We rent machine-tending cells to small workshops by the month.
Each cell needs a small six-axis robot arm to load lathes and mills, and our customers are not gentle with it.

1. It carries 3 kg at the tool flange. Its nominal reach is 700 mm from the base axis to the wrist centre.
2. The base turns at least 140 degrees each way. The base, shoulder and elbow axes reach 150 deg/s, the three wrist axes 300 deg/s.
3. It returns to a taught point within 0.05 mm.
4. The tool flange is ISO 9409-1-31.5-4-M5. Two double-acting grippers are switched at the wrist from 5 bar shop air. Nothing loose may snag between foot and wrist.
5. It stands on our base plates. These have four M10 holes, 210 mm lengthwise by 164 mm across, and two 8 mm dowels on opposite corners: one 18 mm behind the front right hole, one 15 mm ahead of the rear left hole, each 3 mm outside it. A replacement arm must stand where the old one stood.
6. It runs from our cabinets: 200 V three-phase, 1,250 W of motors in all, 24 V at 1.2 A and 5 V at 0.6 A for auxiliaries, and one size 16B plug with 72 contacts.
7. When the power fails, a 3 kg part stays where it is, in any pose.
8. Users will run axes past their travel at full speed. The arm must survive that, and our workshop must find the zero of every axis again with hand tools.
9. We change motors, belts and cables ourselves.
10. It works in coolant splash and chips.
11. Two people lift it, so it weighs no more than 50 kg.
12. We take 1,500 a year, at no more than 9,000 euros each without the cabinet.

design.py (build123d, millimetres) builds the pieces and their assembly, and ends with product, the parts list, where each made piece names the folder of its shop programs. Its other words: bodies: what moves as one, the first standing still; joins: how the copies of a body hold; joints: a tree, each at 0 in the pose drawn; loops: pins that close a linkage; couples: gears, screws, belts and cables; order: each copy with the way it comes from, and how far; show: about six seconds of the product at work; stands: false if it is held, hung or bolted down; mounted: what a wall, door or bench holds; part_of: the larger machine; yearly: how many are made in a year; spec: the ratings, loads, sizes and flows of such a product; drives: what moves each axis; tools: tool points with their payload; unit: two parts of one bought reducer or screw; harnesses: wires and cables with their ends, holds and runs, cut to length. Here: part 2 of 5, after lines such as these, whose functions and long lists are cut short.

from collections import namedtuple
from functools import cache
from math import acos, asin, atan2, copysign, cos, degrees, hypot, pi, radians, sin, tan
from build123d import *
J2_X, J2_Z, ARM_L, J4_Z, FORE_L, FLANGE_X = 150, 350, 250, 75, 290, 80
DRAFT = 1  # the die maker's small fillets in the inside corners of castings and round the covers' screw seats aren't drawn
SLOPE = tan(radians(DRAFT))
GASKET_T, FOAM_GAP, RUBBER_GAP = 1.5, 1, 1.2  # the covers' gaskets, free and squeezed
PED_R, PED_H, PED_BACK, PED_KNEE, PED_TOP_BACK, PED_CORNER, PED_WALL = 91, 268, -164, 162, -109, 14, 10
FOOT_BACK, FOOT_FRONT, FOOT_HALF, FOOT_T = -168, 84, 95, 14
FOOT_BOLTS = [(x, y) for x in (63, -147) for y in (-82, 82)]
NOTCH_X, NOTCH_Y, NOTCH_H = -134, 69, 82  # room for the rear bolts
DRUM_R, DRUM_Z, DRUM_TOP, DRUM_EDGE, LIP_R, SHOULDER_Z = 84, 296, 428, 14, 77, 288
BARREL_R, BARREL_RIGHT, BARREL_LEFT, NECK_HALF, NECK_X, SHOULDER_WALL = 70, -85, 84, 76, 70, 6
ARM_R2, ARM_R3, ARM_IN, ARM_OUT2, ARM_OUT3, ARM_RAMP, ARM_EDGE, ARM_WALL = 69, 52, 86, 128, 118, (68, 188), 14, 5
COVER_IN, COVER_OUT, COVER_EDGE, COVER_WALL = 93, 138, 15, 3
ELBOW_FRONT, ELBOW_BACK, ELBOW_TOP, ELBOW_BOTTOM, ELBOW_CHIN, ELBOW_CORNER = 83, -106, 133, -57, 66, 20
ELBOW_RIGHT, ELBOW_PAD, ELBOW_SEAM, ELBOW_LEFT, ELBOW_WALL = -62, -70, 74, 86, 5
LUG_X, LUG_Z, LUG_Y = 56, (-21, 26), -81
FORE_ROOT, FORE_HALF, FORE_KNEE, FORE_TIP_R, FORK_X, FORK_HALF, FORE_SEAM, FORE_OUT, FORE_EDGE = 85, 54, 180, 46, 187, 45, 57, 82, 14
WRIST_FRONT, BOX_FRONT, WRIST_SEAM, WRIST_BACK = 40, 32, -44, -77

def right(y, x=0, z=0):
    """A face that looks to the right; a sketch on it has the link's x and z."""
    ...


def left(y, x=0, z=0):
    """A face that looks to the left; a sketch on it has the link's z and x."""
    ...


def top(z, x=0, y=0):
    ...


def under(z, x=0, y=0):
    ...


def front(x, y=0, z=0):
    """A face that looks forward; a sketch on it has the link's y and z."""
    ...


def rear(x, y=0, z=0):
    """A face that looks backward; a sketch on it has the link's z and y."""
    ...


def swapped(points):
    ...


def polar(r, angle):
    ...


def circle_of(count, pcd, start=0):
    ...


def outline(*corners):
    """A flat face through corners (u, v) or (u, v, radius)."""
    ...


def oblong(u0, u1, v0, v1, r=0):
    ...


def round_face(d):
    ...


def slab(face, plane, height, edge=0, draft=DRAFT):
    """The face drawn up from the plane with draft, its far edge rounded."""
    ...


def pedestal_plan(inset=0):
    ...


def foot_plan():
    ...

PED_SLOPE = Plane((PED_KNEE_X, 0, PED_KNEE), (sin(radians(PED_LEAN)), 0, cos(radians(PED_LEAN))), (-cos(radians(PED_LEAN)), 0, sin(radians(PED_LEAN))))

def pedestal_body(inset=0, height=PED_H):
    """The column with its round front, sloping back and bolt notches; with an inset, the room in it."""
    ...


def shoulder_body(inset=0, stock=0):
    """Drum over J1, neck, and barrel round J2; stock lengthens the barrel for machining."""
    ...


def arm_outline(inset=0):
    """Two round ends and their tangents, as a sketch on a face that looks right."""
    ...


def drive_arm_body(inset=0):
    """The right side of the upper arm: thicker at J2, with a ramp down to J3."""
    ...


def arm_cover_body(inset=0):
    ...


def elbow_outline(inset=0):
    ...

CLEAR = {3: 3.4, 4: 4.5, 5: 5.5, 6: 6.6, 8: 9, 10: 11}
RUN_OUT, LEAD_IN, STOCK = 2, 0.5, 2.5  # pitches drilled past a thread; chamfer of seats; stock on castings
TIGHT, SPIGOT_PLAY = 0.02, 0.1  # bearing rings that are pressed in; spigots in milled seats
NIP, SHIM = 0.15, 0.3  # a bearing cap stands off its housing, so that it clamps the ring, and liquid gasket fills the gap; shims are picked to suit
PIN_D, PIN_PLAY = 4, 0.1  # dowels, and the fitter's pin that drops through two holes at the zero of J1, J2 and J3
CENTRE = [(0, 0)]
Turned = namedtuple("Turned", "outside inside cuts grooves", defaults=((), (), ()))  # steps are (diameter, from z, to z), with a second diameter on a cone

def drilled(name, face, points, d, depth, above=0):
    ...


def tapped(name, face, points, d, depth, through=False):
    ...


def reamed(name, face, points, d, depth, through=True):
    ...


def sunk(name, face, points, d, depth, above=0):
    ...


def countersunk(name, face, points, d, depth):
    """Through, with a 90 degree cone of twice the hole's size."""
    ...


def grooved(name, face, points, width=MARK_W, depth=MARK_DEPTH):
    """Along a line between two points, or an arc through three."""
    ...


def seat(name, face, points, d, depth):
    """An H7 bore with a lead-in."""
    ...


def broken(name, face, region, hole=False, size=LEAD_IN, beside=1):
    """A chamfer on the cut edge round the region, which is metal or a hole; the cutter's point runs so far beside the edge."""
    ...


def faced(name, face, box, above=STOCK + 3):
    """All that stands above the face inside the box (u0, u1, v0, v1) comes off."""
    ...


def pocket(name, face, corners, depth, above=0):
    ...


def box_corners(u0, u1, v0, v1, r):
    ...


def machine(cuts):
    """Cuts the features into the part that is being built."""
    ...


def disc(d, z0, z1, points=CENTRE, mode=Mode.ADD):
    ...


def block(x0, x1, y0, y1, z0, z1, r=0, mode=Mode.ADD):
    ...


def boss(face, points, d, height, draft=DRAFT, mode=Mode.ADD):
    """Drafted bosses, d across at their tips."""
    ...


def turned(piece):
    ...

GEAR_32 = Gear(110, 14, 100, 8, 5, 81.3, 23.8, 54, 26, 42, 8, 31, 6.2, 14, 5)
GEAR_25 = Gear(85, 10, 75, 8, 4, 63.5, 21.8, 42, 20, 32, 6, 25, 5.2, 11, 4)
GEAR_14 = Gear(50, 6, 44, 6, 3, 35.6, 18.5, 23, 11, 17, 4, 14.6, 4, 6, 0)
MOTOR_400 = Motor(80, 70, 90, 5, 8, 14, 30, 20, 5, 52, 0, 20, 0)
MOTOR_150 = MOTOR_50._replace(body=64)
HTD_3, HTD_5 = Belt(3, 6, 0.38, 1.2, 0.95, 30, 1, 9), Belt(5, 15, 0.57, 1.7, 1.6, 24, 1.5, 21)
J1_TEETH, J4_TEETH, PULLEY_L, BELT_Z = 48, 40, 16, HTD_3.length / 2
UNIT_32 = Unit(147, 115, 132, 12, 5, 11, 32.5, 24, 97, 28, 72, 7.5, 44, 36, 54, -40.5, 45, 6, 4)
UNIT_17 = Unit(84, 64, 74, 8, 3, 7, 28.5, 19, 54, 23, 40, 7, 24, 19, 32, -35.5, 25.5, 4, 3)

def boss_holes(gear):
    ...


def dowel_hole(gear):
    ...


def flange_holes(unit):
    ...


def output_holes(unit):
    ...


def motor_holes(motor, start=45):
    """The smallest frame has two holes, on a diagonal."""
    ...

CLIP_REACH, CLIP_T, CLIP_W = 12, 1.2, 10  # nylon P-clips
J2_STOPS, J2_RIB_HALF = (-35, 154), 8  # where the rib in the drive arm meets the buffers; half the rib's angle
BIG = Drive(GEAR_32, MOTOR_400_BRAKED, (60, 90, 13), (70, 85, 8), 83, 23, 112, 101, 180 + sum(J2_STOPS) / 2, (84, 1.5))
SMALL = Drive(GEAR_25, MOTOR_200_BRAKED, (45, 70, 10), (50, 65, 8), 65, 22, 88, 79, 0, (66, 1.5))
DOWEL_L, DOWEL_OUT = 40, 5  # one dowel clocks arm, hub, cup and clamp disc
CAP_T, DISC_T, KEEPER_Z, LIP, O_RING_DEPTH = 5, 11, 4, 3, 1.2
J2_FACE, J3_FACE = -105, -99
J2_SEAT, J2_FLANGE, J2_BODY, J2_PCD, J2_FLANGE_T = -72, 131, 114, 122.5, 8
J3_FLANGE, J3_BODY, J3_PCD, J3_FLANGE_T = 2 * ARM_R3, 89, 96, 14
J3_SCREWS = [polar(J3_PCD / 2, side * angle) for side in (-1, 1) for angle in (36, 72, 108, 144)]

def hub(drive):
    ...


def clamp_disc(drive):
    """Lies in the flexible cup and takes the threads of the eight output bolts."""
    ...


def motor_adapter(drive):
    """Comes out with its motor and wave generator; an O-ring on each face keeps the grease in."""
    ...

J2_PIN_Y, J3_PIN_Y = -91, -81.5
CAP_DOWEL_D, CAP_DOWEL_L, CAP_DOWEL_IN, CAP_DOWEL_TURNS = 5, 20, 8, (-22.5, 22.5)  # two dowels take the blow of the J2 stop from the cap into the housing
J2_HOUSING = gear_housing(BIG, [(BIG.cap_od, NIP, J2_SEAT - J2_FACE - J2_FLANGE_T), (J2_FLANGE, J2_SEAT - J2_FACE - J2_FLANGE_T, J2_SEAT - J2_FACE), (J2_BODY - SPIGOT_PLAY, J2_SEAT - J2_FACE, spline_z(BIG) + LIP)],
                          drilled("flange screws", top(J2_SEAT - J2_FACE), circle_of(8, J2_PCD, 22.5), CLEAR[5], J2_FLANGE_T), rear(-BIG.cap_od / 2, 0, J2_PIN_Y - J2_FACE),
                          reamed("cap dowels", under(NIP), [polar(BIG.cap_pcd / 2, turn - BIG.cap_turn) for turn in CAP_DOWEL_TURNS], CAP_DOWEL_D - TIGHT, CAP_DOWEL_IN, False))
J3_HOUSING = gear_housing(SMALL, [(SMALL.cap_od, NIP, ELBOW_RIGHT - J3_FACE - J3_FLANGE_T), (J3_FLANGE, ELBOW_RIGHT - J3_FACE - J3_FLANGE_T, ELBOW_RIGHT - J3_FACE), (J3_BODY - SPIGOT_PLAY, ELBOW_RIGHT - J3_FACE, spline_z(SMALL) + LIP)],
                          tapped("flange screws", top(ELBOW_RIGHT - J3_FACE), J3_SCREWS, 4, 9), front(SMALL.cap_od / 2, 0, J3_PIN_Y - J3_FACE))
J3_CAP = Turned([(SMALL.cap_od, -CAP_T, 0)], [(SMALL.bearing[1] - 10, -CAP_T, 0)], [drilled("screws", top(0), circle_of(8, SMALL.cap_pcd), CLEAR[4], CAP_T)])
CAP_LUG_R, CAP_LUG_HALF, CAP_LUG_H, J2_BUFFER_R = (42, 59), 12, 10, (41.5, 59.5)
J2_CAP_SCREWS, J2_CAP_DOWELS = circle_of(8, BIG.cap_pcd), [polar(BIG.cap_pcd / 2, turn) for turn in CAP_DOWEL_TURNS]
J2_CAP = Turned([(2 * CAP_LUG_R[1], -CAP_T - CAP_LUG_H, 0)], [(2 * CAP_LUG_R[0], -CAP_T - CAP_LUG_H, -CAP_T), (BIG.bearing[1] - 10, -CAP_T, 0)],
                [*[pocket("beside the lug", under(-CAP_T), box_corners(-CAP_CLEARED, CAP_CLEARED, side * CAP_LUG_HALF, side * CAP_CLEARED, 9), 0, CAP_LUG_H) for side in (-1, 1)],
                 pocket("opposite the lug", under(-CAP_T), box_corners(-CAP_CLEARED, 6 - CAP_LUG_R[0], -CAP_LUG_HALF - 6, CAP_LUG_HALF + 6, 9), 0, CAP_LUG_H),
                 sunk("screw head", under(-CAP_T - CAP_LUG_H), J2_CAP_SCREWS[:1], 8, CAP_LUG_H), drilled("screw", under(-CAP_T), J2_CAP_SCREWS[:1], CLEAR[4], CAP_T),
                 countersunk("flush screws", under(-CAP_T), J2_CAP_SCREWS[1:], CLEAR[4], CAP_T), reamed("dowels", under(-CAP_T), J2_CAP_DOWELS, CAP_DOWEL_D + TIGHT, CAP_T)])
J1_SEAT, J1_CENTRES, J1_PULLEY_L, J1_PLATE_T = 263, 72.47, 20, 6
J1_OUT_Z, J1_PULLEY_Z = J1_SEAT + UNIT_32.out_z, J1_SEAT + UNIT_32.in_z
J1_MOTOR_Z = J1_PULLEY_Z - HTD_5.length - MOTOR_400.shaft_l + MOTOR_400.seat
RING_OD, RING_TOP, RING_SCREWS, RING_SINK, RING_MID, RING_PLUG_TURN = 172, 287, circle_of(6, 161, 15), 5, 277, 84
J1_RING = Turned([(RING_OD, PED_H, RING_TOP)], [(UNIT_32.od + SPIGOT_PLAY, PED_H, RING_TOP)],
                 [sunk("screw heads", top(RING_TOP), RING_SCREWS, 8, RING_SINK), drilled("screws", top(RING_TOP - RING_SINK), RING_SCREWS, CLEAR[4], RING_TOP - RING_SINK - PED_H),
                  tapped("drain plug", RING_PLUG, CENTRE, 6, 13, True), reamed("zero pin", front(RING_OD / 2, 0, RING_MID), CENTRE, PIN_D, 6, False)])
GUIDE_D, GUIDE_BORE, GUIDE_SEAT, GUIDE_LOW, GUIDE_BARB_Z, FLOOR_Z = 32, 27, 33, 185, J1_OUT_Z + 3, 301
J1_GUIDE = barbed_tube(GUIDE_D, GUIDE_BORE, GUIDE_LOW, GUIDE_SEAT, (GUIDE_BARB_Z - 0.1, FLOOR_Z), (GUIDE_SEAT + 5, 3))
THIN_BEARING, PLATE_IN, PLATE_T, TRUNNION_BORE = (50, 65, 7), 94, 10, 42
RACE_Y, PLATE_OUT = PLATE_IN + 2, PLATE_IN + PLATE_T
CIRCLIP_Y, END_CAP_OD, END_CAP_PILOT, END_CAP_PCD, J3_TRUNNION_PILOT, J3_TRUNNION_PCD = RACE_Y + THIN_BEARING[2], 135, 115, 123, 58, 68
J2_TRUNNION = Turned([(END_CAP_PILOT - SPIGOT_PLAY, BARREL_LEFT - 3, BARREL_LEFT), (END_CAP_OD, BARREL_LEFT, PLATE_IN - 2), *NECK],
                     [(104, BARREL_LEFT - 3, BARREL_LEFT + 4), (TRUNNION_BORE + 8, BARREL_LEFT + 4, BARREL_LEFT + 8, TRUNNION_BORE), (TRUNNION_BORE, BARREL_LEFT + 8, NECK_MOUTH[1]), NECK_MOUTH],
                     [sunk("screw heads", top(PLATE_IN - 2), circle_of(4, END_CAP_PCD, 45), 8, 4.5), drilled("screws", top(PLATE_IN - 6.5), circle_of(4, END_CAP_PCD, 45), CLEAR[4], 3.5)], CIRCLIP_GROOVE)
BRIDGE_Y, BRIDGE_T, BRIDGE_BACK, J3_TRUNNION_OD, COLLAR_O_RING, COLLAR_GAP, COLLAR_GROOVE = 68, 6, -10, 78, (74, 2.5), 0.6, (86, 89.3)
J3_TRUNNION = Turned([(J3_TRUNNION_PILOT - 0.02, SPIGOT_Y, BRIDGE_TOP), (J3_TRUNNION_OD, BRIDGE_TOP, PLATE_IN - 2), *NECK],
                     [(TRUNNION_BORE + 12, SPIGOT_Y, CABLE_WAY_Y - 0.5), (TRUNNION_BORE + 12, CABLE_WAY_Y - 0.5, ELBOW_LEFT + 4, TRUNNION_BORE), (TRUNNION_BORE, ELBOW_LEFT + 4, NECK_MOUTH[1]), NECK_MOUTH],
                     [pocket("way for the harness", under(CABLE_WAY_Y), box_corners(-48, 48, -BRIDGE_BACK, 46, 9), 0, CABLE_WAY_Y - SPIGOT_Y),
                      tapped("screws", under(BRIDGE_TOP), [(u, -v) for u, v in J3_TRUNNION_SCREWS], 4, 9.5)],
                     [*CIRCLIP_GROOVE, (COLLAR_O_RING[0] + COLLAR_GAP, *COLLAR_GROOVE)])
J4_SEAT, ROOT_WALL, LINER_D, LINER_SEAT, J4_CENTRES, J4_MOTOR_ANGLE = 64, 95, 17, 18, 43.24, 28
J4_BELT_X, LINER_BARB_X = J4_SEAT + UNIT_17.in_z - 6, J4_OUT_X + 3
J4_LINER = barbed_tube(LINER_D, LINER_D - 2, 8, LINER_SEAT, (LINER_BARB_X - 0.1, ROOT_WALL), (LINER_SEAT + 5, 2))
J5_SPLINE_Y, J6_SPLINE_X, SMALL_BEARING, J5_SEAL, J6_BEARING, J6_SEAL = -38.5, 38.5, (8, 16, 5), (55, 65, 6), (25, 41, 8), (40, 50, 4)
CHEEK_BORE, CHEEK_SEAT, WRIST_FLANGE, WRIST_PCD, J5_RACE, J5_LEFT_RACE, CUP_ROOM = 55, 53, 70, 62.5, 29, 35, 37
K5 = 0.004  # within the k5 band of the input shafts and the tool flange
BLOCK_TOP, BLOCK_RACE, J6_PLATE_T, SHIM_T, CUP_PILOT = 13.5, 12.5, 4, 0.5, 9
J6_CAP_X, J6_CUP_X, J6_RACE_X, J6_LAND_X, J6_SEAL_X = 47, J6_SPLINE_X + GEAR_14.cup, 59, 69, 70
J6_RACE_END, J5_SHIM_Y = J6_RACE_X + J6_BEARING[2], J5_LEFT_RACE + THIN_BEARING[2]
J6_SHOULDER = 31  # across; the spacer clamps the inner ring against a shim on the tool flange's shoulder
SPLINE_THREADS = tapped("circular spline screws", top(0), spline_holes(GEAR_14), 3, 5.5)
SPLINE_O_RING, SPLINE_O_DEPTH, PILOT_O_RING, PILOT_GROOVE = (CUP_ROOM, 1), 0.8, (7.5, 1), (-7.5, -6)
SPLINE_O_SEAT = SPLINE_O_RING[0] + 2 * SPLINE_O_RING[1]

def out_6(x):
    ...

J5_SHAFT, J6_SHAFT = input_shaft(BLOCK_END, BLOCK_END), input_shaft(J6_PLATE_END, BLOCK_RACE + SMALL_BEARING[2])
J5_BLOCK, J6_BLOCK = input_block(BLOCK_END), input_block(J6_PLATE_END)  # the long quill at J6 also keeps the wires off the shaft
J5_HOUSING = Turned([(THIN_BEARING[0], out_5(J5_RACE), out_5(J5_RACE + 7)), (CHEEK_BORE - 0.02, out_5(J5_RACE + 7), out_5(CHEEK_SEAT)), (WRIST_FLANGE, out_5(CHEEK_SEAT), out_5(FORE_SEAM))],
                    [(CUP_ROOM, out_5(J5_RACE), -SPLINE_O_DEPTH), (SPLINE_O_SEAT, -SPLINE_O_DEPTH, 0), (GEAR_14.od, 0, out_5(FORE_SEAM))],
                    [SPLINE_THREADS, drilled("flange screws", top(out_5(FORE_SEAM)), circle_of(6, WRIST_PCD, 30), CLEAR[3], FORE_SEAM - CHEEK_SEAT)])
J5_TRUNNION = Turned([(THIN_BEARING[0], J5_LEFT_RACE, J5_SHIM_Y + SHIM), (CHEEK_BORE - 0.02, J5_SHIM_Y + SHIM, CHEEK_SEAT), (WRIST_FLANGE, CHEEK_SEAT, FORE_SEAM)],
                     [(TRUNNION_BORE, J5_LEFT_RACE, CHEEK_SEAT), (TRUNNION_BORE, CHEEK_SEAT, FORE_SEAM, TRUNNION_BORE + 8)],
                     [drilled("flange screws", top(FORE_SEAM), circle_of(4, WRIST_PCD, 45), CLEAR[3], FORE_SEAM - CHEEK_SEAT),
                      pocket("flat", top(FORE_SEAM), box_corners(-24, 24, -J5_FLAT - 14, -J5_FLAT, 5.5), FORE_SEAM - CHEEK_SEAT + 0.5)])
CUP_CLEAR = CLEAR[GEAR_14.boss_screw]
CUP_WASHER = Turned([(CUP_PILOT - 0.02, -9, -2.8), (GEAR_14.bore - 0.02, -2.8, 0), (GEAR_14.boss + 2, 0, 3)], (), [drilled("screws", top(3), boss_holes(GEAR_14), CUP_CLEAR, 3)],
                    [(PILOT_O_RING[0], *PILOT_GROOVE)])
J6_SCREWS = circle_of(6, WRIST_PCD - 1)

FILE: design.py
J6_HOUSING = Turned([(J6_BEARING[1] - 0.02, out_6(J6_RACE_X), out_6(J6_CAP_X)), (WRIST_FLANGE, out_6(J6_CAP_X), out_6(WRIST_FRONT)), (54 - 0.02, out_6(WRIST_FRONT), GEAR_14.width + LIP)],
                    [(CUP_ROOM, out_6(J6_RACE_X), -SPLINE_O_DEPTH), (SPLINE_O_SEAT, -SPLINE_O_DEPTH, 0), (GEAR_14.od, 0, GEAR_14.width + LIP)],
                    [SPLINE_THREADS, drilled("screws", top(out_6(WRIST_FRONT)), J6_SCREWS, CLEAR[3], J6_CAP_X - WRIST_FRONT)])
J6_HEAD_X = 64
J6_CAP = Turned([(WRIST_FLANGE, J6_CAP_X + NIP, J6_HEAD_X + 3), (54, J6_HEAD_X + 3, J6_SEAL_X + 4)],
                [(J6_BEARING[1], J6_CAP_X + NIP, J6_RACE_END), (CUP_ROOM + 1, J6_RACE_END, J6_LAND_X - 0.5), (J6_SEAL[0] + 2, J6_LAND_X - 0.5, J6_SEAL_X), (J6_SEAL[1], J6_SEAL_X, J6_SEAL_X + 4)],
                [sunk("screw heads", top(J6_HEAD_X + 3), swapped(J6_SCREWS), 6, 3), drilled("screws", top(J6_HEAD_X), swapped(J6_SCREWS), CLEAR[3], J6_HEAD_X - J6_CAP_X),
                 grooved("zero mark", top(J6_HEAD_X + 3), [(30, 0), (WRIST_FLANGE / 2 + 1, 0)])])
J6_SPACER = Turned([(J6_SHOULDER, J6_CUP_X, J6_RACE_X)], [(CUP_PILOT + 0.2, J6_CUP_X, J6_RACE_X)], [drilled("screws", top(J6_RACE_X), swapped(boss_holes(GEAR_14)), CUP_CLEAR, J6_RACE_X - J6_CUP_X)])
TOOL_FLANGE = Turned([(J6_BEARING[0] + K5, J6_RACE_X, J6_RACE_END + SHIM), (J6_SHOULDER, J6_RACE_END + SHIM, J6_LAND_X), (J6_SEAL[0], J6_LAND_X, FLANGE_X)],  # ISO 9409-1-31.5-4-M5
                     [(CUP_PILOT, J6_RACE_X, J6_RACE_X + 5), (0, J6_RACE_X + 5, FLANGE_X - 6), (20, FLANGE_X - 6, FLANGE_X)],
                     [tapped("tool screws", top(FLANGE_X), circle_of(4, 31.5, 45), 5, 7), reamed("tool dowel", top(FLANGE_X), [(0, 31.5 / 2)], 5, 6, False),
                      tapped("cup screws", under(J6_RACE_X), swapped(boss_holes(GEAR_14)), GEAR_14.boss_screw, 9.5), grooved("zero mark", top(FLANGE_X), [(17, 0), (J6_SEAL[0] / 2 + 1, 0)])])


def make_j1_ring():
    return turned(J1_RING)


def make_j1_cable_guide():
    return turned(J1_GUIDE)


def make_j2_gear_housing():
    return turned(J2_HOUSING)


def make_j3_gear_housing():
    return turned(J3_HOUSING)


def make_large_hub():
    return turned(hub(BIG))


def make_small_hub():
    return turned(hub(SMALL))


def make_j2_bearing_cap():
    return turned(J2_CAP)


def make_j3_bearing_cap():
    return turned(J3_CAP)


def make_large_clamp_disc():
    return turned(clamp_disc(BIG))


def make_small_clamp_disc():
    return turned(clamp_disc(SMALL))


def make_large_motor_adapter():
    return turned(motor_adapter(BIG))


def make_small_motor_adapter():
    return turned(motor_adapter(SMALL))


def make_j2_trunnion():
    return turned(J2_TRUNNION)


def make_j3_trunnion():
    return turned(J3_TRUNNION)


def make_j4_cable_liner():
    return turned(J4_LINER)


def make_j5_gear_housing():
    return turned(J5_HOUSING)


def make_j5_trunnion():
    return turned(J5_TRUNNION)


def make_input_block():
    return turned(J5_BLOCK)


def make_input_quill():
    return turned(J6_BLOCK)


@cache
def make_cup_retainer():
    return turned(CUP_WASHER)


def make_j5_input_shaft():
    return turned(J5_SHAFT)


def make_j6_input_shaft():
    return turned(J6_SHAFT)


def make_j6_gear_housing():
    return turned(J6_HOUSING)


def make_j6_bearing_cap():
    return turned(J6_CAP)


def make_j6_spacer():
    return turned(J6_SPACER)


def make_tool_flange():
    return turned(TOOL_FLANGE)


# Pedestal
PED_ROOF, PED_RIB, RIB_Z = 20, 14, J1_MOTOR_Z + J1_PLATE_T  # ribs hang from the roof along the side walls, and carry the motor plate
J1_PLATE_SCREWS, PED_EARTH_AT = [(x - J1_CENTRES, y) for x in (-21, 21) for y in (-64, 64)], (0, -66)
RELIEF_X, RELIEF_H, PANEL_X, PANEL_HALF, PANEL_Z, PANEL_T, PLUG_Z = (-115, 33), 4, -165, 63, (16, 148), 4, 80
PANEL_WINDOW = (PANEL_Z[0] + 6, PANEL_Z[1] - 6, 12 - PANEL_HALF, PANEL_HALF - 12, 7)
PANEL_SCREWS = [(y, z) for y in (6 - PANEL_HALF, PANEL_HALF - 6) for z in (PANEL_Z[0] + 8, sum(PANEL_Z) / 2, PANEL_Z[1] - 8)]
FLOOR_SCREWS = [(x, y) for x in (10, -95) for y in (-87, 87)]
FLOOR_PLATE = [(-158, -62, 8), (RELIEF_X[0] + 3, -62, 4), (RELIEF_X[0] + 3, -92, 4), (RELIEF_X[1] - 3, -92, 4), (RELIEF_X[1] - 3, -79, 4), (85, -45, 20), (85, 45, 20), (RELIEF_X[1] - 3, 79, 4), (RELIEF_X[1] - 3, 92, 4), (RELIEF_X[0] + 3, 92, 4), (RELIEF_X[0] + 3, 62, 4), (-158, 62, 8)]
SHEET_T, SIDE_PLUG_Z, AIR_INLET_AT = 1.5, 161, (16, 0)
PLUG_SINK, PLUG_L, FOOT_EDGE_HOLE = 3, 8, (56, 6)
FOOT_DOWELS = [(45, -85), (-132, 85)]  # they put the robot back in its place
# The J1 belt is tensioned on the standing robot: a screw in the back draws the motor plate, and a gauge reaches the belt through the right plug's hole
J1_BELT_Z, DRAW_SEAT_X, DRAW_Y, J1_PLATE_HALF = J1_PULLEY_Z - HTD_5.length / 2, -140.5, -24, 42
DRAW_Z, GAUGE_X = J1_MOTOR_Z + J1_PLATE_T / 2, -32
PED_SIDE = Plane((0, PED_R, 0), (0, -SLOPE, 1), (0, 1, SLOPE))
PLUG_FACES = [Plane(PED_SIDE.location * Pos(SIDE_PLUG_Z, 0)), Plane(Rot(0, 0, 180) * PED_SIDE.location * Pos(J1_BELT_Z, -GAUGE_X))]
STOP_X, STOP_HALF, STOP_Z, BUFFER_T, J1_STOP = (-108, -88), 10, (PED_H - 6, RING_TOP - 1), 12, 162  # the block stands in a keyway; the shoulder's lug meets its buffers at J1_STOP
STOP_SCREW = [(sum(STOP_X) / 2, 0)]
PEDESTAL_CUTS = [
    faced("foot", under(0), (FOOT_BACK - 5, PED_R + 5, -FOOT_HALF - 5, FOOT_HALF + 5)),
    broken("foot", under(0), foot_plan()),
    pocket("relief between the pads", under(0), box_corners(*RELIEF_X, -FOOT_HALF - 14, FOOT_HALF + 14, 11), RELIEF_H),
    pocket("room for the floor plate", under(0), [(-160, -64, 9), (0, -64), (0, -100), (87, -46, 20), (87, 46, 20), (0, 100), (0, 64), (-160, 64, 9)], RELIEF_H),
    tapped("floor plate screws", under(RELIEF_H), FLOOR_SCREWS, 4, 8),
    drilled("foot bolts", under(0), FOOT_BOLTS, CLEAR[10], FOOT_T),
    reamed("foot dowels", under(0), FOOT_DOWELS, 8, 8, False),
    faced("top", top(PED_H), (PED_TOP_BACK - 8, PED_R, -PED_R, PED_R)),
    broken("top", top(PED_H), pedestal_plan(PED_H * SLOPE)),
    sunk("room for the J1 flange", top(PED_H), CENTRE, UNIT_32.od + 1, PED_H - J1_SEAT),
    seat("J1 reducer", top(J1_SEAT), CENTRE, UNIT_32.body, J1_SEAT - PED_H + PED_ROOF + 1),
    tapped("J1 flange screws", top(J1_SEAT), flange_holes(UNIT_32), UNIT_32.screw, J1_SEAT - PED_H + PED_ROOF, True),
    tapped("ring screws", top(PED_H), RING_SCREWS, 4, 12.5),
    pocket("keyway for the stop", top(PED_H), box_corners(STOP_X[0] - 12, STOP_X[1] + 4.5, -STOP_HALF, STOP_HALF, 4.2), PED_H - STOP_Z[0]),
    tapped("stop screw", top(STOP_Z[0]), STOP_SCREW, 8, STOP_Z[0] - PED_H + PED_ROOF, True),
    sunk("motor plate pads", under(RIB_Z), J1_PLATE_SCREWS, 25, 0, STOCK),
    sunk("earth pad", under(RIB_Z, *PED_EARTH_AT), CENTRE, 20, 0, STOCK),
    tapped("motor plate screws", under(RIB_Z), J1_PLATE_SCREWS, 6, 14),
    tapped("connector plate screws", rear(PANEL_X), swapped(PANEL_SCREWS), 4, 7),
    *[countersunk("side plug", face, CENTRE, 6 + PLUG_SINK, PED_WALL + 1) for face in PLUG_FACES],
    *[tapped("side plug", face, CENTRE, 12, PED_WALL + 1, True) for face in PLUG_FACES],
    sunk("hole in the foot's edge", left(FOOT_HALF, *FOOT_EDGE_HOLE), CENTRE, 4, 4),
    drilled("draw screw", rear(DRAW_SEAT_X, DRAW_Y, DRAW_Z), CENTRE, CLEAR[3], PED_WALL),
    tapped("air inlet", PED_SLOPE, [AIR_INLET_AT], 10, PED_WALL, True),
    tapped("earth screw", under(RIB_Z, *PED_EARTH_AT), CENTRE, 4, 9),
]


@cache
def pedestal_pattern():
    with BuildPart() as pattern:
        add(pedestal_body(0, PED_H + STOCK))
        extrude(foot_plan(), -STOCK)
        extrude(rear(PANEL_X) * oblong(2, PANEL_Z[1] + 2, -PANEL_HALF - 2, PANEL_HALF + 2, 6), -6)
        add(slab(oblong(*PANEL_WINDOW), rear(PANEL_X), -PED_WALL - 6, draft=3), mode=Mode.SUBTRACT)
        add(slab(oblong(DRAW_SEAT_X - 15, DRAW_SEAT_X, DRAW_Y - 6, DRAW_Y + 6, 2), top(DRAW_Z - 3.5), 20, draft=-DRAFT), mode=Mode.SUBTRACT)  # notch for the draw screw's head
        boss(under(PED_H + STOCK), CENTRE, UNIT_32.body - 2 * STOCK, PED_ROOF + STOCK, mode=Mode.SUBTRACT)
    return pattern.part


@cache
def pedestal_core():
    with BuildPart() as core:
        add(pedestal_body(PED_WALL, PED_H - PED_ROOF))
        extrude(core.faces().sort_by(Axis.Z)[0], STOCK)
        for x, y in [*J1_PLATE_SCREWS, PED_EARTH_AT]:
            block(x - PED_RIB / 2, x + PED_RIB / 2, y - copysign(PED_RIB / 2, y), copysign(PED_R, y), RIB_Z - STOCK, PED_H, 6, Mode.SUBTRACT)
        for side in (-1, 1):  # the floor plate stops short of the pads under the rear bolts, so a ledge closes the corners there; its round corner lets the J1 motor plate pass
            block(PED_BACK, RELIEF_X[0] + 6, side * (NOTCH_Y - PED_WALL - 1), side * PED_R, -STOCK - 1, FOOT_T, 8, Mode.SUBTRACT)
    return core.part


def casting(pattern, core, cuts):
    with BuildPart() as part:
        add(pattern)
        add(core, mode=Mode.SUBTRACT)
        machine(cuts)
    return part.part


def make_pedestal():
    return casting(pedestal_pattern(), pedestal_core(), PEDESTAL_CUTS)


STOP_SEAT_Z = STOP_Z[1] - 9
STOP_CUTS = [sunk("screw head", top(STOP_Z[1]), STOP_SCREW, 14, STOP_Z[1] - STOP_SEAT_Z), drilled("screw", top(STOP_SEAT_Z), STOP_SCREW, CLEAR[8], STOP_SEAT_Z - STOP_Z[0])]


def make_j1_stop_block():
    with BuildPart() as stop:
        block(*STOP_X, -STOP_HALF, STOP_HALF, *STOP_Z)
        machine(STOP_CUTS)
    return stop.part


def flat(face, *holes):
    """A sheet's outline less its holes: (points, diameter), or (points, width, length, angle) for slots."""
    with BuildSketch() as sketch:
        add(face)
        for points, d, *slot in holes:
            with Locations(*points):
                if slot:
                    SlotOverall(slot[0], d, rotation=slot[1], mode=Mode.SUBTRACT)
                else:
                    Circle(d / 2, mode=Mode.SUBTRACT)
    return sketch.face()


def plate(face, thickness, cuts=()):
    with BuildPart() as part:
        extrude(face, thickness, dir=(0, 0, 1))
        machine(cuts)
    return part.part


def j1_buffer_flat():
    return oblong(*STOP_X, 0, STOP_Z[1] - PED_H)


@cache
def make_j1_buffer():
    return plate(j1_buffer_flat(), BUFFER_T)


def j2_buffer_flat():
    """From the flank of the cap's lug to the flank of the rib."""
    flank = 180 - (J2_STOPS[1] - J2_STOPS[0]) / 2 - J2_RIB_HALF
    with BuildSketch() as arc:
        Circle(J2_BUFFER_R[1])
        Circle(J2_BUFFER_R[0], mode=Mode.SUBTRACT)
        add(outline((CAP_LUG_HALF / tan(radians(flank)), CAP_LUG_HALF), (100, CAP_LUG_HALF), polar(100, flank)), mode=Mode.INTERSECT)
    return flat(arc.face(), (J2_CAP_DOWELS[1:], CAP_DOWEL_D))


@cache
def make_j2_buffer():
    return plate(j2_buffer_flat(), CAP_LUG_H)


# On the connector plate, in the pedestal's y and z
SOCKET_SCREWS = [(y, PLUG_Z + z) for y in (-16, 16) for z in (-51.5, 51.5)]  # heavy-duty housing 16B
BOARD_AT, BOARD_SIZE, BOARD_HOLES, BOARD_GAP, BOARD_T = (36, 82), (92, 26), [(-41, 0), (41, 0)], 12, 1.6
BOARD_POSTS = [(BOARD_AT[0] + v, BOARD_AT[1] + u) for u, v in BOARD_HOLES]
BATTERY_AT, BATTERY_D, BATTERY_EARS, EARTH_AT = (-38, 72), 19, 17, (-36, 130)
BATTERY_SCREWS = [(BATTERY_AT[0], BATTERY_AT[1] + z) for z in (-BATTERY_EARS, BATTERY_EARS)]
PANEL_CUTS = [tapped("socket and earth screws", top(PANEL_T), [*SOCKET_SCREWS, EARTH_AT], 4, PANEL_T, True), tapped("battery screws", top(PANEL_T), BATTERY_SCREWS, 3, PANEL_T, True)]


def connector_plate_flat():
    window = oblong(-17.5, 17.5, PLUG_Z - 43, PLUG_Z + 43, 3)
    return flat(oblong(-PANEL_HALF, PANEL_HALF, *PANEL_Z, 5) - window, (PANEL_SCREWS, CLEAR[4]), (BOARD_POSTS, CLEAR[3]), ([BATTERY_AT], BATTERY_D + 0.5))


def make_connector_plate():
    return plate(connector_plate_flat(), PANEL_T, PANEL_CUTS)


def connector_gasket_flat():
    return flat(oblong(*PANEL_Z, -PANEL_HALF, PANEL_HALF, 5) - oblong(*PANEL_WINDOW), (swapped(PANEL_SCREWS), CLEAR[4]))


def make_connector_gasket():
    return plate(connector_gasket_flat(), GASKET_T)


J1_PLATE_CUTS = [tapped("motor screws", top(J1_PLATE_T, -J1_CENTRES), motor_holes(MOTOR_400), MOTOR_400.screw, J1_PLATE_T, True),
                 tapped("draw screw", rear(-J1_CENTRES - J1_PLATE_HALF, DRAW_Y, J1_PLATE_T / 2), CENTRE, 3, 11.5)]


def j1_motor_plate_flat():
    half = [(J1_PLATE_HALF, J1_PLATE_HALF, 6), (32, 73.5, 4), (-32, 73.5, 4), (-J1_PLATE_HALF, J1_PLATE_HALF, 6)]
    shape = outline(*[(side * x - J1_CENTRES, side * y, r) for side in (1, -1) for x, y, r in half])
    return flat(shape, ([(-J1_CENTRES, 0)], MOTOR_400.pilot + 0.3), (J1_PLATE_SCREWS, CLEAR[6], CLEAR[6] + 5, 0))


def make_j1_motor_plate():  # slides on its slots to tension the belt
    return plate(j1_motor_plate_flat(), J1_PLATE_T, J1_PLATE_CUTS)


# Angle brackets: the foot lies on z = 0 toward +x, the upright stands on x = 0 to its thickness.
Angle = namedtuple("Angle", "thickness foot upright y0 y1 foot_holes upright_holes cuts")
J1_CLAMP_Z, J1_CLAMP_D, J4_PAD_Y, BRACKET_T = 58, 13, 64, 4
J1_BRACKET_X, J1_BRACKET_FEET = J1_CLAMP_D / 2 + CLIP_T + 0.1, [(20, -10), (20, 16)]
J4_MOTOR_Y, J4_MOTOR_UP = polar(J4_CENTRES, J4_MOTOR_ANGLE)
J4_MOTOR_X, J4_MOTOR_DROP = J4_BELT_X + BELT_Z - MOTOR_150.shaft_l, J4_PAD_Y + BRACKET_T - J4_MOTOR_Y
J4_BRACKET_SCREWS = [(62, J4_Z + J4_MOTOR_UP + z) for z in (-14, 6)]
J1_BRACKET = Angle(BRACKET_T, 30, J1_CLAMP_Z + 8 - RELIEF_H, -18, 24, [], [],
                   [tapped("foot screws", top(BRACKET_T), J1_BRACKET_FEET, 4, BRACKET_T, True), tapped("clip screw", rear(0), [(J1_CLAMP_Z - RELIEF_H, CLIP_REACH)], 4, BRACKET_T, True)])
J4_BRACKET = Angle(BRACKET_T, 68 - J4_MOTOR_X, J4_MOTOR_DROP + 21, -21, 21, [([(x - J4_MOTOR_X, z - J4_Z - J4_MOTOR_UP) for x, z in J4_BRACKET_SCREWS], CLEAR[4], 7.5, 90)], [((0, J4_MOTOR_DROP), MOTOR_150.pilot + 0.3)],
                   [tapped("motor screws", rear(0, 0, J4_MOTOR_DROP), motor_holes(MOTOR_150, 135), 4, BRACKET_T, True)])


def angle_bracket(angle):
    t = angle.thickness
    with BuildPart() as part:
        extrude(right(angle.y1) * outline((0, 0, 2 * t), (angle.foot, 0), (angle.foot, t), (t, t, t), (t, angle.upright), (0, angle.upright)), angle.y1 - angle.y0)
        for points, width, length, turn in angle.foot_holes:
            with BuildSketch():
                with Locations(*points):
                    SlotOverall(length, width, rotation=turn)
            extrude(amount=t, mode=Mode.SUBTRACT)
        machine([*(drilled("pilot", front(t), [at], d, t) for at, d in angle.upright_holes), *angle.cuts])
    return part.part


def make_j1_cable_bracket():
    return angle_bracket(J1_BRACKET)


def make_j4_motor_bracket():  # slides on its slots to tension the belt
    return angle_bracket(J4_BRACKET)


def floor_plate_flat():
    return flat(outline(*FLOOR_PLATE), (FLOOR_SCREWS + [(J1_BRACKET_X + x, y) for x, y in J1_BRACKET_FEET], CLEAR[4]))


def make_floor_plate():
    return plate(floor_plate_flat(), SHEET_T)


LABEL_AT, LABEL_SIZE, LABEL_T = (-100, 52), (62, 38), 0.5


def rating_plate_flat():
    return oblong(-LABEL_SIZE[1] / 2, LABEL_SIZE[1] / 2, -LABEL_SIZE[0] / 2, LABEL_SIZE[0] / 2, 2)


def make_rating_plate():
    return plate(rating_plate_flat(), LABEL_T)

# Shoulder
LID_D, LID_HOLE, LID_SCREWS, LAND_Z, ROOF_T = 148, 128, circle_of(6, 138), DRUM_TOP - SHEET_T - FOAM_GAP, 6.5  # the lid lies on a flat land that drains outward
GRIP_RING = 6  # cast on for the jaws, and milled off
HATCH_X, HATCH_Z, HATCH_Y = (8, 78), (311, 409), 84
HATCH_RIM = 1 - (HATCH_Y - NECK_HALF + 8) * SLOPE  # what the draft leaves of the pad round the hatch; at the rear it is nearly flush with the drum
HATCH_SCREWS = [(x, z) for x in (HATCH_X[0] + 7, HATCH_X[1] - 7) for z in (HATCH_Z[0] + 7, HATCH_Z[1] - 7)]
HATCH_WINDOW = (HATCH_X[0] + 13, HATCH_X[1] - 13, HATCH_Z[0] + 10, HATCH_Z[1] - 10, 8)
FEED_RIBS, FEED_RIB_W, FEED_RIB_R = (-60, 60), 24, 58.5  # two ribs in the barrel carry the melt from the risers down to the J2 seat
SHOULDER_POST, POST_L = polar(52, 53), 45
STOP_LUG_X, STOP_LUG_LOW = (-STOP_X[1], 113), PED_H + 2.5
SHOULDER_CUTS = [
    sunk("underside", under(SHOULDER_Z), CENTRE, 2 * LIP_R + 6, 0, STOCK + 2),
    broken("lip", under(SHOULDER_Z), round_face(2 * LIP_R)),
    seat("J1 output", under(SHOULDER_Z), CENTRE, UNIT_32.out_d, J1_OUT_Z - SHOULDER_Z),
    sunk("room for the barb", under(J1_OUT_Z), CENTRE, GUIDE_SEAT + 5, GUIDE_BARB_Z - J1_OUT_Z),
    sunk("cable guide", under(GUIDE_BARB_Z), CENTRE, GUIDE_SEAT, 10),
    drilled("J1 bolts", under(J1_OUT_Z), output_holes(UNIT_32), CLEAR[UNIT_32.screw], 12),
    sunk("lid", top(LAND_Z), CENTRE, LID_D + 10, 0, GRIP_RING),
    sunk("bolt faces", top(FLOOR_Z), [*output_holes(UNIT_32), SHOULDER_POST], 11, 0, 2),
    sunk("guide face", top(FLOOR_Z), CENTRE, GUIDE_SEAT + 7, 0, 2),
    tapped("clip post", under(SHOULDER_Z, *SHOULDER_POST), CENTRE, 4, 14, True),
    tapped("lid screws", top(LAND_Z), LID_SCREWS, 3, ROOF_T, True),
    reamed("zero pin", front(STOP_LUG_X[1], 0, RING_MID), CENTRE, PIN_D, STOP_LUG_X[1] - STOP_LUG_X[0]),
    faced("right end", right(BARREL_RIGHT, J2_X, J2_Z), (-71, 71, -71, 71)),
    broken("right end", right(BARREL_RIGHT, J2_X, J2_Z), round_face(2 * (BARREL_R + BARREL_RIGHT * SLOPE))),
    sunk("room for the J2 flange", right(BARREL_RIGHT, J2_X, J2_Z), CENTRE, J2_FLANGE + 1, J2_SEAT - BARREL_RIGHT),
    seat("J2 gear housing", right(J2_SEAT, J2_X, J2_Z), CENTRE, J2_BODY, 20),
    tapped("J2 flange screws", right(J2_SEAT, J2_X, J2_Z), circle_of(8, J2_PCD, 22.5), 5, 9.5),
    faced("left end and hatch", left(BARREL_LEFT), (J2_Z - 71, J2_Z + 71, HATCH_X[0] - 3, J2_X + 71)),
    broken("left end", left(BARREL_LEFT, J2_X, J2_Z), round_face(2 * (BARREL_R - BARREL_LEFT * SLOPE))),
    broken("hatch pad", left(HATCH_Y), oblong(HATCH_Z[0] - HATCH_RIM, HATCH_Z[1] + HATCH_RIM, HATCH_X[0] - HATCH_RIM, HATCH_X[1] + HATCH_RIM, 6 + HATCH_RIM), size=0.25, beside=0.05),
    seat("J2 trunnion", left(BARREL_LEFT, J2_X, J2_Z), CENTRE, END_CAP_PILOT, 14),
    tapped("J2 trunnion screws", left(BARREL_LEFT, J2_X, J2_Z), circle_of(4, END_CAP_PCD, 45), 4, 8),
    tapped("rear hatch screws", left(HATCH_Y), swapped(HATCH_SCREWS[:2]), 4, 9, True),
    tapped("front hatch screws", left(HATCH_Y), swapped(HATCH_SCREWS[2:]), 4, 8),
]


def stop_lug(plan, side_view):
    """A part of the J1 stop lug, drafted both ways from the parting."""
    with BuildPart() as lug:
        for side in (1, -1):
            add(slab(side_view, right(0), side * 40))
        extrude(top(PED_H) * plan, 50, mode=Mode.INTERSECT)
    return lug.part


@cache
def shoulder_pattern():
    low, fall = SHOULDER_Z - STOCK, 100 * SLOPE  # roof and underside fall away from the parting
    flank = [(x, (x * sin(radians(J1_STOP)) - STOP_HALF - BUFFER_T) / -cos(radians(J1_STOP))) for x in (STOP_LUG_X[0] - 1, STOP_LUG_X[1] + 1)]  # lies flat on the buffer
    with BuildPart() as pattern:
        disc(2 * LIP_R, low - 1, DRUM_Z + 3)
        extrude(front(-100) * outline((0, low - 0.9), (100, low - 0.9 + fall), (100, low - 9), (-100, low - 9), (-100, low - 0.9 + fall)), 250, mode=Mode.SUBTRACT)
        add(shoulder_body(0, STOCK))
        for half, x, z in ((flank, STOP_LUG_X[0], STOP_LUG_LOW), ([(59, 34), flank[1]], 60, SHOULDER_Z + 1)):
            add(stop_lug(outline(*half, *[(u, -v) for u, v in half[::-1]]), oblong(x, STOP_LUG_X[1], z, DRUM_Z + 4)))
        add(slab(oblong(HATCH_X[0] - 1, HATCH_X[1] + 1, HATCH_Z[0] - 1, HATCH_Z[1] + 1, 7), right(NECK_HALF - 8), NECK_HALF - 8 - HATCH_Y - STOCK))
        extrude(front(-100) * outline((0, LAND_Z - 0.1), (100, LAND_Z - 0.1 - fall), (100, DRUM_TOP + 9), (-100, DRUM_TOP + 9), (-100, LAND_Z - 0.1 - fall)), 250, mode=Mode.SUBTRACT)
        disc(LID_D, LAND_Z - 3, LAND_Z)
    return pattern.part


@cache
def shoulder_core():
    """The room, with its openings at the lid, the floor, the hatch and both ends of the barrel."""
    r = BARREL_R - SHOULDER_WALL - 1
    with BuildPart() as core:
        add(shoulder_body(SHOULDER_WALL))
        split(bisect_by=top(LAND_Z - ROOF_T), keep=Keep.BOTTOM)
        boss(left(BARREL_RIGHT, J2_X, J2_Z), CENTRE, J2_FLANGE + 3, J2_SEAT + 13 - BARREL_RIGHT, mode=Mode.SUBTRACT)
        with BuildSketch(top(J2_Z, J2_X)):
            add(outline((0, BARREL_RIGHT), (53, BARREL_RIGHT), (53, J2_SEAT + 13), (r, J2_SEAT + 19), (r, BARREL_LEFT - 13), (53, BARREL_LEFT - 10), (53, BARREL_LEFT), (0, BARREL_LEFT)))
        revolve(axis=Axis((J2_X, 0, J2_Z), (0, 1, 0)))
        with BuildSketch(right(BARREL_LEFT, J2_X, J2_Z)):
            for turn in FEED_RIBS:
                with PolarLocations(BARREL_R, 1, turn):
                    Trapezoid(FEED_RIB_W + 2 * (BARREL_R - FEED_RIB_R), BARREL_R - FEED_RIB_R, 45, rotation=90, align=(Align.CENTER, Align.MIN))
        extrude(amount=BARREL_LEFT - J2_SEAT, mode=Mode.SUBTRACT)
        add(shoulder_prints())
    return core.part


@cache
def shoulder_prints():
    with BuildPart() as prints:
        disc(LID_HOLE, LAND_Z - ROOF_T - 2, DRUM_TOP + 25)
        disc(GUIDE_SEAT - 2 * STOCK, SHOULDER_Z - 25, FLOOR_Z + 4)
        boss(right(J2_SEAT + 16, J2_X, J2_Z), CENTRE, 107, 20)
        boss(right(J2_SEAT - STOCK, J2_X, J2_Z), CENTRE, J2_FLANGE - 5, 37)
        boss(left(BARREL_LEFT - 13, J2_X, J2_Z), CENTRE, 106.5, 40)
        add(slab(oblong(*HATCH_WINDOW), right(NECK_HALF - 14), -45))
    return prints.part


def make_shoulder():
    return casting(shoulder_pattern(), shoulder_core(), SHOULDER_CUTS)


def shoulder_lid_flat():
    return flat(Face(Wire.make_circle(LID_D / 2)), (LID_SCREWS, CLEAR[3]))


def make_shoulder_lid():
    return plate(shoulder_lid_flat(), SHEET_T)


def lid_gasket_flat():
    return flat(shoulder_lid_flat(), (CENTRE, LID_HOLE))


def make_lid_gasket():
    return plate(lid_gasket_flat(), GASKET_T)


def hatch_gasket_flat():
    return flat(oblong(*HATCH_X, *HATCH_Z, 6) - oblong(*HATCH_WINDOW), (HATCH_SCREWS, CLEAR[4]))


def make_hatch_gasket():
    return plate(hatch_gasket_flat(), GASKET_T)


def shoulder_hatch_flat():
    return flat(oblong(*HATCH_Z, *HATCH_X, 6), (swapped(HATCH_SCREWS), CLEAR[4]))


def make_shoulder_hatch():
    return plate(shoulder_hatch_flat(), SHEET_T)


# Upper arm
RIB_T, RIB_NODES, RIB_ANGLE, SKIRT_Y, BUMPER_Z = 4, (45, 115, 185), 45, -77, 185
J2_RECESS, J3_RECESS = (63, 9), (48, 7)  # across, deep
ARM_CUTS = [
    sunk("J2 boss", left(J2_FACE), CENTRE, 80, 0, STOCK),
    sunk("J3 boss", left(J3_FACE, 0, ARM_L), CENTRE, 64, 0, STOCK),
    seat("J2 pilot", left(J2_FACE), CENTRE, GEAR_32.bore, 4),
    seat("J3 pilot", left(J3_FACE, 0, ARM_L), CENTRE, GEAR_25.bore, 4),
    drilled("J2 bolts", left(J2_FACE), boss_holes(GEAR_32), CLEAR[8], ARM_OUT2 + J2_FACE),
    drilled("J3 bolts", left(J3_FACE, 0, ARM_L), boss_holes(GEAR_25), CLEAR[6], ARM_OUT3 + J3_FACE),
    sunk("J2 dowel", left(J2_FACE), dowel_hole(GEAR_32), PIN_D + PIN_PLAY, DOWEL_OUT + 1),
    sunk("J3 dowel", left(J3_FACE, 0, ARM_L), dowel_hole(GEAR_25), PIN_D + PIN_PLAY, DOWEL_OUT + 1),
    reamed("zero pin", under(-ARM_R2, 0, J2_PIN_Y), CENTRE, PIN_D, ARM_WALL + 1),
    reamed("zero pin", top(ARM_L + ARM_R3, 0, J3_PIN_Y), CENTRE, PIN_D, ARM_WALL + 1),
    sunk("bumper face", left(-ARM_IN, 0, BUMPER_Z), CENTRE, 16, 0, STOCK),
    tapped("bumper screw", left(-ARM_IN, 0, BUMPER_Z), CENTRE, 6, 13),
    sunk("J2 bolt recess", right(-ARM_OUT2), CENTRE, *J2_RECESS),
    sunk("J3 bolt recess", right(-ARM_OUT3, 0, ARM_L), CENTRE, *J3_RECESS),
    broken("J2 bolt recess", right(-ARM_OUT2), round_face(J2_RECESS[0]), True),
    broken("J3 bolt recess", right(-ARM_OUT3, 0, ARM_L), round_face(J3_RECESS[0]), True),
]


@cache
def drive_arm_pattern():
    with BuildSketch() as cells:  # between the two round rooms, a lattice of ribs
        add(arm_outline(ARM_WALL + 0.2))
        for z, r in ((0, ARM_R2), (ARM_L, ARM_R3)):
            with Locations((0, z)):
                Circle(r + 0.5, mode=Mode.SUBTRACT)
        with Locations(*[(0, z) for z in RIB_NODES]):
            for angle in (-RIB_ANGLE, RIB_ANGLE):
                Rectangle(RIB_T, 240, rotation=angle, mode=Mode.SUBTRACT)
        with Locations((0, BUMPER_Z)):
            Circle(10, mode=Mode.SUBTRACT)
    with BuildSketch() as pockets:
        for cell in cells.faces().filter_by(lambda face: face.area > 2.2 * face.outer_wire().length):
            add(Face(cell.outer_wire().offset_2d(-3).offset_2d(3)))
    with BuildPart() as room:
        for cell in pockets.faces():
            add(slab(cell, right(-ARM_IN), ARM_OUT2 - ARM_IN, draft=2 * DRAFT))
        for z, r in ((0, ARM_R2), (ARM_L, ARM_R3)):
            add(slab(Face(Wire.make_circle(r - ARM_WALL - 0.2)), right(-ARM_IN, 0, z), ARM_OUT2 - ARM_IN, draft=2 * DRAFT))
        add(drive_arm_body(ARM_WALL), mode=Mode.INTERSECT)
        for z, face, d in ((0, J2_FACE, 70), (ARM_L, J3_FACE, 54)):
            boss(left(-ARM_OUT2, 0, z), CENTRE, d, ARM_OUT2 + face + STOCK, 2, Mode.SUBTRACT)
            boss(left(face - 20, 0, z), CENTRE, d + 6, 13, 15, Mode.SUBTRACT)
        rib = outline(polar(30, -J2_RIB_HALF), polar(ARM_R2, -J2_RIB_HALF), polar(ARM_R2, J2_RIB_HALF), polar(30, J2_RIB_HALF))  # the J2 stop
        add(slab(rib, left(J2_FACE - CAP_T - 1), -15, draft=-DRAFT), mode=Mode.SUBTRACT)
    skirt = ARM_R3 - ARM_WALL - 0.2
    with BuildPart() as pattern:
        add(drive_arm_body())
        add(room.part, mode=Mode.SUBTRACT)
        boss(left(-ARM_IN, 0, BUMPER_Z), CENTRE, 13, STOCK, 2)
        with BuildSketch(top(ARM_L)):  # skirt round the J3 bearing
            add(outline((ARM_R3 - 0.3, -ARM_IN), (ARM_R3 - 0.7, SKIRT_Y), (skirt + 0.3, SKIRT_Y), (skirt, -ARM_IN)))
        revolve(axis=Axis((0, 0, ARM_L), (0, 1, 0)))
    return pattern.part


def make_drive_arm():
    with BuildPart() as arm:
        add(drive_arm_pattern())
        machine(ARM_CUTS)
    return arm.part


PLATE_INSET, ARM_CLIPS, ARM_EARTH_AT, ARM_SLOTS = COVER_WALL + 0.3, [(30, 86), (CLIP_REACH, 178)], (50, 62), [(47, 80), (40, 181)]
ARM_STUDS = [ARM_CLIPS[0], ARM_EARTH_AT]  # screwed in from the inner face on the bench
# Two screwed washers reach over each bearing's outer ring, and keep the plate's shoulder against it
RACE_WASHER, RACE_SCREW_R = (4.3, 9, 0.8), 36
RACE_SCREWS = [(z, side * RACE_SCREW_R) for z in (0, ARM_L) for side in (-1, 1)]
CORD_D, CORD_Y, REBATE_INSET = 3, PLATE_OUT - 4, 5.2  # a sponge cord in a rebate of the plate's edge seals the cover
RIM_SCREW_Y, RIM_SCREWS = PLATE_IN + 3.5, [(ARM_L, ARM_R3, 0), (0, ARM_R2, 135), (0, ARM_R2, 225)]  # centre, radius and angle


def rim_faces(inset):
    return [Plane(Pos(0, RIM_SCREW_Y, z) * Rot(0, turn, 0) * Pos(0, 0, r - inset)) for z, r, turn in RIM_SCREWS]


CABLE_ARM_CUTS = [
    seat("bearings", left(PLATE_OUT), [(0, 0), (ARM_L, 0)], THIN_BEARING[1] - TIGHT, PLATE_OUT - RACE_Y),
    sunk("bearing shoulders", left(RACE_Y), [(0, 0), (ARM_L, 0)], THIN_BEARING[1] - 5, 2.5),
    sunk("bearing washers", left(PLATE_OUT), RACE_SCREWS, RACE_WASHER[1] + 1, PLATE_OUT - CIRCLIP_Y),
    tapped("bearing screws", left(CIRCLIP_Y), RACE_SCREWS, 4, CIRCLIP_Y - PLATE_IN, True),
    tapped("clip and earth screws", left(PLATE_OUT), swapped([*ARM_CLIPS, ARM_EARTH_AT]), 4, PLATE_T, True),
    *[pocket("blind slot", right(PLATE_IN), box_corners(x - 10, x + 10, z - 3.25, z + 3.25, 3.2), 6) for x, z in ARM_SLOTS],
    grooved("channel between the slots", right(PLATE_IN), ARM_SLOTS, 6, 1),
    *[tapped("cover screw", face, CENTRE, 3, 8) for face in rim_faces(PLATE_INSET)],
]


def make_cable_arm():
    with BuildPart() as arm:
        extrude(right(CORD_Y) * arm_outline(PLATE_INSET), CORD_Y - PLATE_IN)
        extrude(right(PLATE_OUT) * arm_outline(REBATE_INSET), PLATE_T)
        machine(CABLE_ARM_CUTS)
    return arm.part


def make_arm_cover_cord():
    path = (right(CORD_Y + CORD_D / 2) * arm_outline(REBATE_INSET - CORD_D / 2)).outer_wire()
    with BuildPart() as cord:
        with BuildSketch(Plane(path @ 0, (0, 1, 0), path % 0)):
            Circle(CORD_D / 2)
        sweep(path=path)
    return cord.part


RIM_SEATS = rim_faces((RIM_SCREW_Y - COVER_IN) * SLOPE)
ARM_COVER_CUTS = [drilled("screw", face, CENTRE, CLEAR[3], COVER_WALL + 0.3, 0.3) for face in RIM_SEATS]


def make_arm_cover():
    return casting(arm_cover_body(), arm_cover_body(COVER_WALL), ARM_COVER_CUTS)


# Elbow. The cover's seam runs along the left side, then slants across to the right rear edge.
SEAM_KNEE, SEAM_ANGLE, ELBOW_FLOOR, J4_WALL_X, J4_WALL_Z, COVER_DRAFT, COLLAR_H = 14, 45, -53, 54, 26, 0.6, 5
SEAM_LOW = ELBOW_SEAM - (SEAM_KNEE - ELBOW_BACK)
SEAM_SLANT = Plane((SEAM_KNEE, ELBOW_SEAM, 0), (0, 0, 1), (-sin(radians(SEAM_ANGLE)), cos(radians(SEAM_ANGLE)), 0))
FRONT_SCREWS, FRONT_BOSS_D = [(75, 122), (76, 62), (74, -6)], 12
FLUTES = [(-15, -51, 270), (-58, -49, 270), (-97, -26, 180), (-97, 40, 180), (-97, 104, 180), (-58, 125, 90), (-15, 126, 90)]  # x, z, and the way each opens
ELBOW_POSTS = [(-66, 28), (-73, J4_Z + CLIP_REACH)]
ELBOW_CLIP_D = (12, 8)
POST_FACE = -POST_L - ELBOW_CLIP_D[1] / 2 - CLIP_T - 0.1
ZERO_MARK_AT = [(66, 14)]
STOP_RIB_AT, STOP_RIB = (38, 59), (38, 12, 78)  # length, width and slant of the rib that meets the arm's bumper 2 degrees past the upper end of J3
# The bridge lies on a pad of the J4 wall and on a rib in the chin, which is drawn along its own slant
BRIDGE_PAD, CHIN_RIB, CHIN_SLANT = (27, 62, 55, 67, 5), (51, 75, -31, -3, 7), 135
BRIDGE_SCREWS, BRIDGE_DOWELS = [(61, 34), (61, 56), (50, -33)], [(61, 45), (58, -25)]


def chin_face(y):
    return Plane(left(y).location * Rot(0, 0, CHIN_SLANT))


def seam_y(x):
    return ELBOW_SEAM - max(0, SEAM_KNEE - x)


ELBOW_CUTS = [
    faced("cover seam", left(ELBOW_SEAM), (ELBOW_BOTTOM - 2, ELBOW_TOP + 2, SEAM_KNEE - 8, ELBOW_FRONT + 2)),
    pocket("motor bracket pad", left(J4_PAD_Y), box_corners(70, 119, J4_WALL_X - 8, 69, 4.5), 0, 12),
    tapped("motor bracket screws", left(J4_PAD_Y), swapped(J4_BRACKET_SCREWS), 4, 9),
    pocket("bridge pad", left(BRIDGE_Y), box_corners(BRIDGE_PAD[0] - 4, BRIDGE_PAD[1] + 4, BRIDGE_PAD[2] - 6, BRIDGE_PAD[3] + 2, 9), 0, STOCK),
    pocket("bridge rib", chin_face(BRIDGE_Y), box_corners(CHIN_RIB[0] - 6, CHIN_RIB[0] + 14, CHIN_RIB[2] - 5, CHIN_RIB[3] + 4, 9), 0, STOCK),
    tapped("bridge screws", left(BRIDGE_Y), swapped(BRIDGE_SCREWS), 5, 11),
    reamed("bridge dowels", left(BRIDGE_Y), swapped(BRIDGE_DOWELS), PIN_D - TIGHT, BRIDGE_T, False),
    tapped("front cover screws", left(ELBOW_SEAM), swapped(FRONT_SCREWS), 4, 10),
    sunk("J3 screw faces", left(ELBOW_FLOOR), J3_SCREWS, 10, 0, 4),
    sunk("post faces", left(POST_FACE), swapped(ELBOW_POSTS), 16, 0, STOCK),
    tapped("posts", left(POST_FACE), swapped(ELBOW_POSTS), 4, 8),
    faced("slanting seam", SEAM_SLANT, (ELBOW_BOTTOM - 2, ELBOW_TOP + 2, -175, 4)),
    *[sunk("cover spigot", left(seam_y(x) - 5), [(z, x)], 9, 0, 10) for x, z, _ in FLUTES],
    *[tapped("cover screw", left(seam_y(x) - 5), [(z, x)], 4, 9) for x, z, _ in FLUTES],
    sunk("J3 flange face", right(ELBOW_RIGHT), CENTRE, J3_FLANGE + 2, 0, ELBOW_RIGHT - LUG_Y + 1),
    seat("J3 gear housing", right(ELBOW_RIGHT), CENTRE, J3_BODY, 12),
    drilled("J3 flange screws", right(ELBOW_RIGHT), swapped(J3_SCREWS), CLEAR[4], 10),
    tapped("zero mark", right(LUG_Y), ZERO_MARK_AT, 4, 7),
    sunk("room for the J4 flange", front(ELBOW_FRONT, 0, J4_Z), CENTRE, UNIT_17.od + 2, ELBOW_FRONT - J4_SEAT),
    seat("J4 reducer", front(J4_SEAT, 0, J4_Z), CENTRE, UNIT_17.body, 14),
    tapped("J4 flange screws", front(J4_SEAT, 0, J4_Z), flange_holes(UNIT_17), UNIT_17.screw, 8),
    grooved("J4 zero mark", front(ELBOW_FRONT - ELBOW_SEAM * SLOPE, 0, J4_Z - FORE_HALF), [(0, 4), (0, -9)]),
]


def cover_side(stock=0):
    """All that lies on the cover's side of the seam."""
    knee = SEAM_KNEE - stock * tan(radians(SEAM_ANGLE / 2))
    with BuildPart() as side:
        extrude(top(-200) * outline((200, ELBOW_SEAM + stock), (knee, ELBOW_SEAM + stock), (knee - 130, ELBOW_SEAM + stock - 130), (-250, ELBOW_SEAM + stock - 130), (-250, 200), (200, 200)), 450)
    return side.part


@cache
def elbow_room():
    depth = ELBOW_SEAM + STOCK - ELBOW_FLOOR - 1
    with BuildPart() as room:
        add(slab(elbow_outline(ELBOW_WALL), right(ELBOW_SEAM + STOCK), depth, 2))
        add(slab(oblong(J4_WALL_Z - 2, 150, J4_WALL_X - 2, 100, 8), left(ELBOW_FLOOR), J4_PAD_Y + STOCK - ELBOW_FLOOR), mode=Mode.SUBTRACT)
        add(slab(oblong(*BRIDGE_PAD), left(J4_PAD_Y), BRIDGE_Y + STOCK - J4_PAD_Y), mode=Mode.SUBTRACT)
        add(slab(oblong(*CHIN_RIB), chin_face(ELBOW_FLOOR), BRIDGE_Y + STOCK - ELBOW_FLOOR), mode=Mode.SUBTRACT)
        boss(left(ELBOW_FLOOR), swapped(FRONT_SCREWS), 10, depth + 2, mode=Mode.SUBTRACT)
        for x, z, _ in FLUTES:
            boss(left(ELBOW_FLOOR), [(z, x)], 13, seam_y(x) + 14 - ELBOW_FLOOR, mode=Mode.SUBTRACT)
        boss(left(ELBOW_FLOOR), swapped(ELBOW_POSTS), 12, POST_FACE + STOCK - ELBOW_FLOOR, 10, Mode.SUBTRACT)
        boss(right(ELBOW_FLOOR + 2), CENTRE, J3_BODY - 7, 21, 3)
    return room.part
